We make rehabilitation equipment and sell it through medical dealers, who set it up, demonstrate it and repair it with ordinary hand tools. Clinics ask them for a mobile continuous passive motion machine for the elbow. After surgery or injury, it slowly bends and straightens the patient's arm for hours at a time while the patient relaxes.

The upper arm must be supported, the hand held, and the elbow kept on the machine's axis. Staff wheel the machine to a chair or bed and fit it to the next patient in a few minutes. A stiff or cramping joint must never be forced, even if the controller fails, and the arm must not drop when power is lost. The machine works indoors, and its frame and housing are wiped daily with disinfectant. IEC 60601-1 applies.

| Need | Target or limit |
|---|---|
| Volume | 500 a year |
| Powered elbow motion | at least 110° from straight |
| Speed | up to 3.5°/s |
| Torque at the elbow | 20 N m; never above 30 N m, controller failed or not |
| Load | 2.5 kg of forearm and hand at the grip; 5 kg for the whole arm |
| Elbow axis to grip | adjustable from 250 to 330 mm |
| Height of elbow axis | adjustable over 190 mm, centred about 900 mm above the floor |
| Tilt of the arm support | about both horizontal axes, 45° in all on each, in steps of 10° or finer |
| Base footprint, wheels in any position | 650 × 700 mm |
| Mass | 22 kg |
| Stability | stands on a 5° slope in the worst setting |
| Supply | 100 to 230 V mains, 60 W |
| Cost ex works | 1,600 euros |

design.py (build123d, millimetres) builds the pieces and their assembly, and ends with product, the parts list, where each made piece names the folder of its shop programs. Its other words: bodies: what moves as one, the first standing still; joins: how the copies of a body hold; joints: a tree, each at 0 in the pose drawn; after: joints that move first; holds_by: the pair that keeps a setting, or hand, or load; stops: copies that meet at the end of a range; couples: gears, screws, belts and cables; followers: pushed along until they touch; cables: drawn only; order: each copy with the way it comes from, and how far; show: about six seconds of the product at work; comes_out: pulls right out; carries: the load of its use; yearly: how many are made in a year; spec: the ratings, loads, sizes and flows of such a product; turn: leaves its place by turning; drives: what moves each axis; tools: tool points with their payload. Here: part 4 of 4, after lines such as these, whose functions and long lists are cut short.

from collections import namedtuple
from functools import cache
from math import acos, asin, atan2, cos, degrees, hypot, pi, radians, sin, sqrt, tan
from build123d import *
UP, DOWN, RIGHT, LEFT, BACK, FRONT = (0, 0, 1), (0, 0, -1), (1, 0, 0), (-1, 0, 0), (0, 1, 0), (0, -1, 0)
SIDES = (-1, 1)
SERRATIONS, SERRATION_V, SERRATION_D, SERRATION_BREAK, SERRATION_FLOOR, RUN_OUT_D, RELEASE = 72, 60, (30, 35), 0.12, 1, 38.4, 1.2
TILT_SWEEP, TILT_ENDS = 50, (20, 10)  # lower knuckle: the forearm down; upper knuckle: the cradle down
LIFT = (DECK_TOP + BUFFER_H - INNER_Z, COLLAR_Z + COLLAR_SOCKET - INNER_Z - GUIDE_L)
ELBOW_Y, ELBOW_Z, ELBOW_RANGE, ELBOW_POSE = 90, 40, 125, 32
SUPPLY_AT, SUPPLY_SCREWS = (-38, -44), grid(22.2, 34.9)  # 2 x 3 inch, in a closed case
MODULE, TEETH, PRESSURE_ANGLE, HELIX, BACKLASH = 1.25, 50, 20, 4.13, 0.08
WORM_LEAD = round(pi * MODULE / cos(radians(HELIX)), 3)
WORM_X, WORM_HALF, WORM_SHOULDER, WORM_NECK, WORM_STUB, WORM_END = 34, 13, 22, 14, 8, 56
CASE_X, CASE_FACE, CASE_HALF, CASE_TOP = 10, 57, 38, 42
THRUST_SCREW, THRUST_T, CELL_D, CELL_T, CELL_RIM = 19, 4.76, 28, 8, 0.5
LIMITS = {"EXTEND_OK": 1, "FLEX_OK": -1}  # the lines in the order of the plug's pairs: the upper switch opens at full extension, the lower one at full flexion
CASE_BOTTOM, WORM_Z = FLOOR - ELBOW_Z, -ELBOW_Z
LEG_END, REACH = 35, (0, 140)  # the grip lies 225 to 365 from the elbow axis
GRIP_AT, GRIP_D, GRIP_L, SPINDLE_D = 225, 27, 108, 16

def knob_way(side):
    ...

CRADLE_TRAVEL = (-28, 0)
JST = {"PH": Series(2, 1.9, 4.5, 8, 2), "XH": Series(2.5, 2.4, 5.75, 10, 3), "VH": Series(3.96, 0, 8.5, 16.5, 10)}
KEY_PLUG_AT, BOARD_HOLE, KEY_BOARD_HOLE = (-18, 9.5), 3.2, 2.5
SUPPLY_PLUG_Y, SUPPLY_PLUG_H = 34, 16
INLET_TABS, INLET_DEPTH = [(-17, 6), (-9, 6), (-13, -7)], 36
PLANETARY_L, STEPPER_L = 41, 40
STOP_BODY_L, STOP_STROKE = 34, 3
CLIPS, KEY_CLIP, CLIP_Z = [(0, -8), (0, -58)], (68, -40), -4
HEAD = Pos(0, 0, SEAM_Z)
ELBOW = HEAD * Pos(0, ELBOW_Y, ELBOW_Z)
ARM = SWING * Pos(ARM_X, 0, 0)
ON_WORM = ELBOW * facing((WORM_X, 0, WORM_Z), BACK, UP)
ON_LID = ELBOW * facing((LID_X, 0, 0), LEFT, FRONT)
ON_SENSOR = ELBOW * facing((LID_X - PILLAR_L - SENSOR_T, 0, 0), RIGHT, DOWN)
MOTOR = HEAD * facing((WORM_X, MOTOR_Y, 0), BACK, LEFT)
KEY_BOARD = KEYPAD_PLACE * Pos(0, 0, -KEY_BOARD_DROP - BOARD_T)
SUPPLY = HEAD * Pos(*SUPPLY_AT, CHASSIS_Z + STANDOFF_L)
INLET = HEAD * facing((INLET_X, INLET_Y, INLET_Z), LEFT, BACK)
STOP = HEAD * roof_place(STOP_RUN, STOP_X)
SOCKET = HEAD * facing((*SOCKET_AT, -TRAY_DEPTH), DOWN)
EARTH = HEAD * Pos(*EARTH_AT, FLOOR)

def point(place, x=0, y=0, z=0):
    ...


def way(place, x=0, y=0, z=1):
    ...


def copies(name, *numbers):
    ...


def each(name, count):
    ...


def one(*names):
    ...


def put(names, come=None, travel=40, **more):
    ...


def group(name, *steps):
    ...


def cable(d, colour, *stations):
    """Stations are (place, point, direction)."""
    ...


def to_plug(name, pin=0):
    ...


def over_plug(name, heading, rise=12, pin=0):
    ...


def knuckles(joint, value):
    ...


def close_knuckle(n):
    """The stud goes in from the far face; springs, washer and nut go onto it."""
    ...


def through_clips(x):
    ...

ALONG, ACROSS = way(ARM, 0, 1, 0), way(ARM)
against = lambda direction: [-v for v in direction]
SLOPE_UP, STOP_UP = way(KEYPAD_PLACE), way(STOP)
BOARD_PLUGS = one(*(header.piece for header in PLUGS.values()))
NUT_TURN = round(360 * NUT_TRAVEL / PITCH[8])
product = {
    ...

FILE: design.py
    "stops": [
        {"joint": "column", "at": LIFT[0], "between": ["Inner tube-1", "Buffer-1"]}, {"joint": "column", "at": LIFT[1], "between": ["Guide bush-1", "Collar-1"]},
        *({"joint": f"{name} tilt.turn", "at": at, "between": [f"Plain disc-{n}", f"Tilt pin-{2 * n}"]}
          for n, name, end in zip((1, 2), ("lower", "upper"), TILT_ENDS) for at in (end - TILT_SWEEP, end)),
        *({"joint": f"{name} nut", "at": NUT_TURN, "between": [f"Tilt stud-{n}", f"Tapped disc-{n}"]} for n, name in ((1, "lower"), (2, "upper"))),
        *({"joint": "forearm length", "at": at, "between": ["Small knob-2", "U frame-1"]} for at in REACH),
        *({"joint": "cradle slide", "at": at, "between": ["Small knob-3", "Rod loop-1"]} for at in CRADLE_TRAVEL),
    ],
    "couples": [{"follows": "worm", "drive": "elbow", "ratio": -TEETH, "between": ["Worm-1", "Worm wheel-1"]}],
    "followers": [{"joint": f"limit {n}", "between": [f"Switch roller-{n}", "Cam-1"], "toward": -1} for n in (1, 2)],
    # The driver is set to 1.2 A peak, 0.19 N m at the motor's top speed; x 500 x 0.32 (worm 0.35 at worst, planetary head 0.9) that is 30 N m, so that
    # the motor keeps step. The controller reverses the arm at 20 N m on the load cell, and the comparators stop it at 24 whatever the controller does.
    "drives": [{"joint": "elbow", "by": ["Gearmotor-1", "Gearmotor shaft-1"], "rated": 20, "peak": 24, "speed": 3.5, "brake": False}],
    "tools": [{"on": "Grip-1", "at": point(ARM, y=GRIP_AT), "payload_kg": 2.5}],
    # Mains, 100 to 230 V, 0.6 A: inlet with fuses and switch, live and neutral to the supply, earth to its stud on the chassis.
    # 24 V, 2.7 A: supply to J1 and fuse F1; it goes out at J6, through the stop button's first contact, and back to the stepper driver.
    # Stepper, 1.2 A peak: driver A1 to J5. The worm locks itself, so there is no brake.
    # 5 V, 0.5 A: regulator U1. Potentiometer to J2, both limit switches to J3, load cell to J4 and amplifier U3,
    # the stop button's second contact to J6, key board to J7, pendant socket to J8. No lead crosses a joint.
    # The step pulses reach the driver only through gate U5. An open limit switch, its broken lead or comparator U4 (24 N m either way) shuts it
    # for that direction, without the controller; the way back stays open. A load cell signal out of range, as from any broken lead of the cell,
    # shuts it both ways; the controller then stops and sounds the buzzer. Watchdog U6 resets a controller that hangs, and so disables the driver.
    # The leads to stop button and key board lie in loops, so that the cover can be lifted to unplug them; the key board's is clipped beyond the motor, away from the mains.
    "cables": [
        *(cable(2, colour, (INLET, (*tab, -INLET_DEPTH), DOWN), (HEAD, (x, 35, 24), FRONT), (SUPPLY, (x - SUPPLY_AT[0], SUPPLY_PLUG_Y, SUPPLY_PLUG_H), DOWN))
          for colour, tab, x in (("brown", INLET_TABS[0], -41), ("blue", INLET_TABS[1], -35))),
        cable(2, "yellow", (INLET, (*INLET_TABS[2], -INLET_DEPTH), DOWN), (HEAD, (-38, 57, -2), DOWN), (EARTH, (0, 15.5, 2), FRONT)),
        *(cable(1.6, colour, (SUPPLY, (x, -SUPPLY_PLUG_Y, SUPPLY_PLUG_H), UP), over_plug("supply", FRONT, 11, x), to_plug("supply", x)) for colour, x in (("red", -1.25), ("black", 1.25))),
        cable(4, "black", (MOTOR, (0, 27, -PLANETARY_L - STEPPER_L + 6), BACK), (HEAD, (32, -80, 44), FRONT), to_plug("motor")),
        cable(3, "grey", (ELBOW, (WORM_X, -CASE_HALF + CELL_T / 2, WORM_Z + CELL_D / 2), UP), (HEAD, (WORM_X, 46, 23), FRONT), (HEAD, (16, 30, 24), (-1, -0.7, -0.3)), *through_clips(5), over_plug("load", FRONT), to_plug("load")),
        cable(4, "grey", (ON_SENSOR * Rot(0, 0, 90), (0, -15, -8), FRONT), (HEAD, (-41, 75, -6), (0.4, -1, 0)), (HEAD, (-18, 30, -6), (1, -1.5, 0)), *through_clips(-5), over_plug("angle", FRONT), to_plug("angle")),
        *(cable(1.2, colour, (ON_LID, (tab, s * 42, 4.8), UP), (HEAD, (-24 + pin, 55, z + pin), heading), *through_clips(0.7 * (pair + pin)),
                over_plug("limits", FRONT, 12, pair + pin), to_plug("limits", pair + pin))
          for s, pair, z, heading in zip(LIMITS.values(), (-2, 2), (71.5, 1), ((0, -1, -0.7), FRONT)) for colour, tab, pin in (("white", 8, -1), ("black", -8, 1))),
        cable(4, "grey", (STOP, (0, 0, -STOP_BODY_L), DOWN), (HEAD, (-20, -116, 7), (1, 0.2, 0)), (HEAD, (0, -113, 12), (1, 0, 0.4)), (HEAD, (13, -126, 20), (0, -1, 0.1)),
              over_plug("stop", LEFT, 14), to_plug("stop")),
        cable(4, "grey", (KEY_BOARD, (*KEY_PLUG_AT, -JST["XH"].height), DOWN), (HEAD, (-2, 30, 56), (1, -0.5, 0)), (HEAD, (45, 18, 50), (1, -0.5, -0.3)), (HEAD, (68, -6, 12), (0, -0.6, -1)),
              (HEAD, (*KEY_CLIP, CLIP_Z), FRONT), (HEAD, (67, -72, 2), (0, -1, 0.3)), (HEAD, (56, -112, 16), (-0.6, -1, 0)), over_plug("keys", (-1, -0.6, 0), 18), to_plug("keys")),
        cable(4, "grey", (SOCKET, (0, 0, -14), DOWN), (HEAD, (47, -143, 14), LEFT), to_plug("pendant")),
    ],
    "order": [
        put(one("Deck")), put(one("Deck doubler"), DOWN), put(each("Deck stiffener", 2), DOWN), put(copies("Rail", 1), LEFT), put(copies("Rail", 2), RIGHT),
        put(copies("Rail cap", 1, 3), FRONT), put(copies("Rail cap", 2, 4), BACK), put(each("Caster nut", 4), DOWN),
        *(put([f"Caster {part}-{n}" for part in ("stem", "fork", "wheel", "tyre")], DOWN) for n in range(1, 5)),
        group("post", put(one("Column flange")), put(one("Outer tube"), UP), put(one("Collar"), UP), put(one("Liner"), DOWN, 370),
              group("mast", put(one("Inner tube")), put(one("Guide bush"), DOWN, 90), put(copies("Guide pin", 1), LEFT), put(copies("Guide pin", 2), RIGHT)),
              put(["@mast"], DOWN, 430),
              group("foot", put(one("Mast stem")), put(one("Tapped disc"), UP), put(each("Tilt pin", 2), LEFT), put(one("Top ring"), DOWN, 50), put(one("Gas spring", "Gas spring rod"), DOWN)),
              put(["@foot"], UP, 440), put(each("Stem screw", 2), BACK), put(one("Mast key"), BACK), put(one("Column knob"), LEFT),
              group("lever", put(one("Lever screw")), put(one("Lever handle"), RIGHT), put(one("Lever pin"), FRONT)), put(["@lever"], RIGHT)),
        put(one("Buffer"), UP), put(["@post"], UP, 50), put(one("Gas spring nut"), DOWN), put(each("Flange washer", 4), DOWN), put(each("Flange screw", 4), DOWN),
        group("link", put(one("Knuckle link")), put(copies("Plain disc", 1), DOWN), put(copies("Plain disc", 2), UP)), put(["@link"], LEFT), *close_knuckle(1),
        group("head",
              group("neck", put(one("Knuckle stem")), put(copies("Tapped disc", 2), DOWN), put(one("Head plate"), UP), put(copies("Tilt pin", 3, 4), FRONT)),
              group("gearbox", put(one("Gear case")), put(one("Lid dowel"), LEFT),
                    put(one("Output bearing inner", "Output bearing outer"), LEFT, 70),
                    group("shaft", put(one("Output shaft")), put(one("Shaft key"), against(ALONG)), put(one("Worm wheel"), RIGHT, 80), put(one("Shaft spacer"), RIGHT),
                          put(["Output bearing inner-2", "Output bearing outer-2"], LEFT)),
                    group("lid", put(one("Gear lid")), put(one("Output shim"), RIGHT, 30)),
                    put(["@shaft"], LEFT, 90), put(["@lid"], LEFT, 50), put(each("Lid screw", 4), LEFT),
                    group("worm", put(one("Worm")), put(one("Worm bearing inner", "Worm bearing outer"), FRONT)), put(["@worm"], FRONT, 80, lead=WORM_LEAD, at=point(ON_WORM)),
                    put(one("Load cell"), FRONT), put(one("Thrust cap"), FRONT), put(each("Thrust screw", 2), FRONT),
                    put(["Worm bearing inner-2", "Worm bearing outer-2"], BACK), put(one("Shim"), BACK), *(put([spring], BACK) for spring in each("Disc spring", 2)), put(one("Preload plug"), BACK),
                    put(copies("Shaft spacer", 2), RIGHT), put(copies("Shaft key", 2), against(ALONG), 30), put(one("Cam key"), against(ALONG), 40),
                    group("cam", put(one("Cam")), put(one("Stop pin"), RIGHT)), put(["@cam"], LEFT),
                    *(put([f"Limit switch-{n}", f"Switch roller-{n}"], LEFT) for n in (1, 2)), put(each("Switch screw", 4), LEFT), put(each("Pillar", 2), LEFT),
                    group("sensor", put(one("Sensor plate")), put(one("Potentiometer", "Potentiometer shaft"), LEFT), put(one("Potentiometer nut"), RIGHT)),
                    put(["@sensor"], LEFT), put(each("Sensor screw", 2), LEFT), put(one("Cam set screw"), ALONG), put(one("Coupling"), FRONT)),
              group("motor", put(one("Motor plate")), put(one("Gearmotor", "Gearmotor shaft"), FRONT), put(each("Motor screw", 4), BACK)),
              group("main board", put(one("Main board")), put(BOARD_PLUGS, UP)),
              group("cover", put(one("Cover")), put(each("Cover insert", 5), DOWN, 80), put(one("Keypad"), SLOPE_UP), put(one("Wiper"), RIGHT),
                    group("key board", put(one("Key board")), put(copies("Signal plug", 2), against(SLOPE_UP))),
                    put(["@key board"], against(SLOPE_UP), 110), put(each("Key board screw", 4), against(SLOPE_UP), 110),
                    put(one("Stop switch", "Stop button"), STOP_UP, 50), put(one("Panel nut"), against(STOP_UP), 70)),
              group("tray", put(one("Tray")), put(one("Pendant socket"), DOWN), put(copies("Panel nut", 2), UP, 50)),
              put(one("Chassis")), put(each("Standoff", 8) + one("Earth stud"), DOWN),
              put(["@gearbox"], UP, 80), put(each("Case screw", 4), DOWN), put(["@motor"], FRONT, 25), put(each("Motor plate screw", 2), DOWN),
              put(one("Mount block"), DOWN), put(each("Chassis screw", 4), UP, 80),
              put(one("Mains inlet"), LEFT, 50), put(each("Inlet screw", 2), LEFT), put(one("Earth lug"), UP), put(one("Earth nut"), UP),
              put(one("Power supply"), UP), put(["@main board"], UP), put(each("Board screw", 8), UP), put(each("Cable clip", 3), UP),
              put(["@tray"], DOWN, 100), put(each("Tray screw", 4), DOWN), put(["@cover"], UP, 120), put(each("Cover screw", 5), DOWN, 110),
              put(copies("Tilt sign", 1), FRONT), put(copies("Tilt sign", 2), LEFT),
              put(["@neck"], DOWN), put(each("Head screw", 4), DOWN)),
        put(["@head"], BACK), *close_knuckle(2),
        group("cradle", put(one("Rod loop")), put(each("Slider", 2), LEFT, 250), put(copies("Small knob", 3), DOWN), put(each("Post", 4), UP), put(one("Cradle plate"), UP), put(one("Trough"), UP),
              put(each("Trough screw", 4), UP), put(one("Trough pad"), UP),
              group("strap", put(one("Strap")), *(put(one(name), FRONT, 90) for name in ("Loop tape", "Hook tape", "Strap band", "Strap pad"))), put(["@strap"], in_place="threaded")),
        put(["@cradle"], RIGHT, 85), put(each("Loop screw", 2), LEFT, 30),
        group("forearm",
              group("side frame", put(one("Bow")), put(copies("Clamp collar", 1), LEFT), put(copies("Clamp collar", 2), RIGHT), put(each("Side tube", 2), against(ALONG))),
              put(one("Cross rod")), put(one("Drive hub", "Outer hub"), ACROSS), put(["@side frame"], ALONG),
              put(copies("Hub set screw", 1, 2), RIGHT, 25), put(copies("Hub set screw", 3, 4), LEFT, 25), put(copies("Hub cap", 2), LEFT), put(one("Cap screw"), RIGHT)),
        put(["@forearm"], RIGHT, 50), put(one("Hub stud"), RIGHT, 55), put(one("Hub washer"), RIGHT, 25), put(one("Hub nut"), RIGHT, 25), put(one("Hub cap"), RIGHT, 20),
        group("hand frame",
              group("grip", put(one("Grip spindle")), put(one("Grip"), RIGHT, 120), put(one("Yoke"), ALONG), put(copies("Grip screw", 1), LEFT, 15), put(copies("Grip screw", 2), RIGHT, 15)),
              put(one("U frame")), put(one("Pivot boss"), ACROSS), put(one("Wave washer"), against(ALONG)), put(one("Pivot washer"), against(ALONG)), put(["@grip"], against(ALONG)),
              put(one("Pivot bush"), against(ALONG), 15), put(one("Pivot screw"), against(ALONG), 20)),
        put(["@hand frame"], ALONG, 200), *(put(copies("Small knob", n), way(ARM, *knob_way(s))) for n, s in zip((1, 2), SIDES)),
    ],
    "show": [
        {"move": {**knuckles("nut", NUT_TURN), "column knob": 90, "lever": 90}, "seconds": 0.4},
        {"move": knuckles("tilt.slide", RELEASE), "seconds": 0.1},
        {"move": {**knuckles("tilt.turn", 2 * 360 / SERRATIONS), "column": 80, "cradle slide": -15, "forearm length": 70, "grip swivel": 60}, "seconds": 1},
        {"move": knuckles("tilt.slide", 0), "seconds": 0.1},
        {"move": {**knuckles("nut", 0), "column knob": 0, "lever": 0}, "seconds": 0.4},
        {"move": {"elbow": -ELBOW_POSE}, "seconds": 0.8},
        {"move": {"elbow": ELBOW_RANGE - ELBOW_POSE}, "seconds": 2},
        {"move": {"elbow": 0, "grip swivel": 0}, "seconds": 1.5},
    ],
    "carries": [{"on": ["Trough-1"], "newtons": 25}, {"on": ["Grip-1"], "newtons": 25}],
    "spec": {"grams": 21200, "volts": 230, "watts": 60, "loads": [{"joint": "elbow", "newton_metres": 20}]},
}
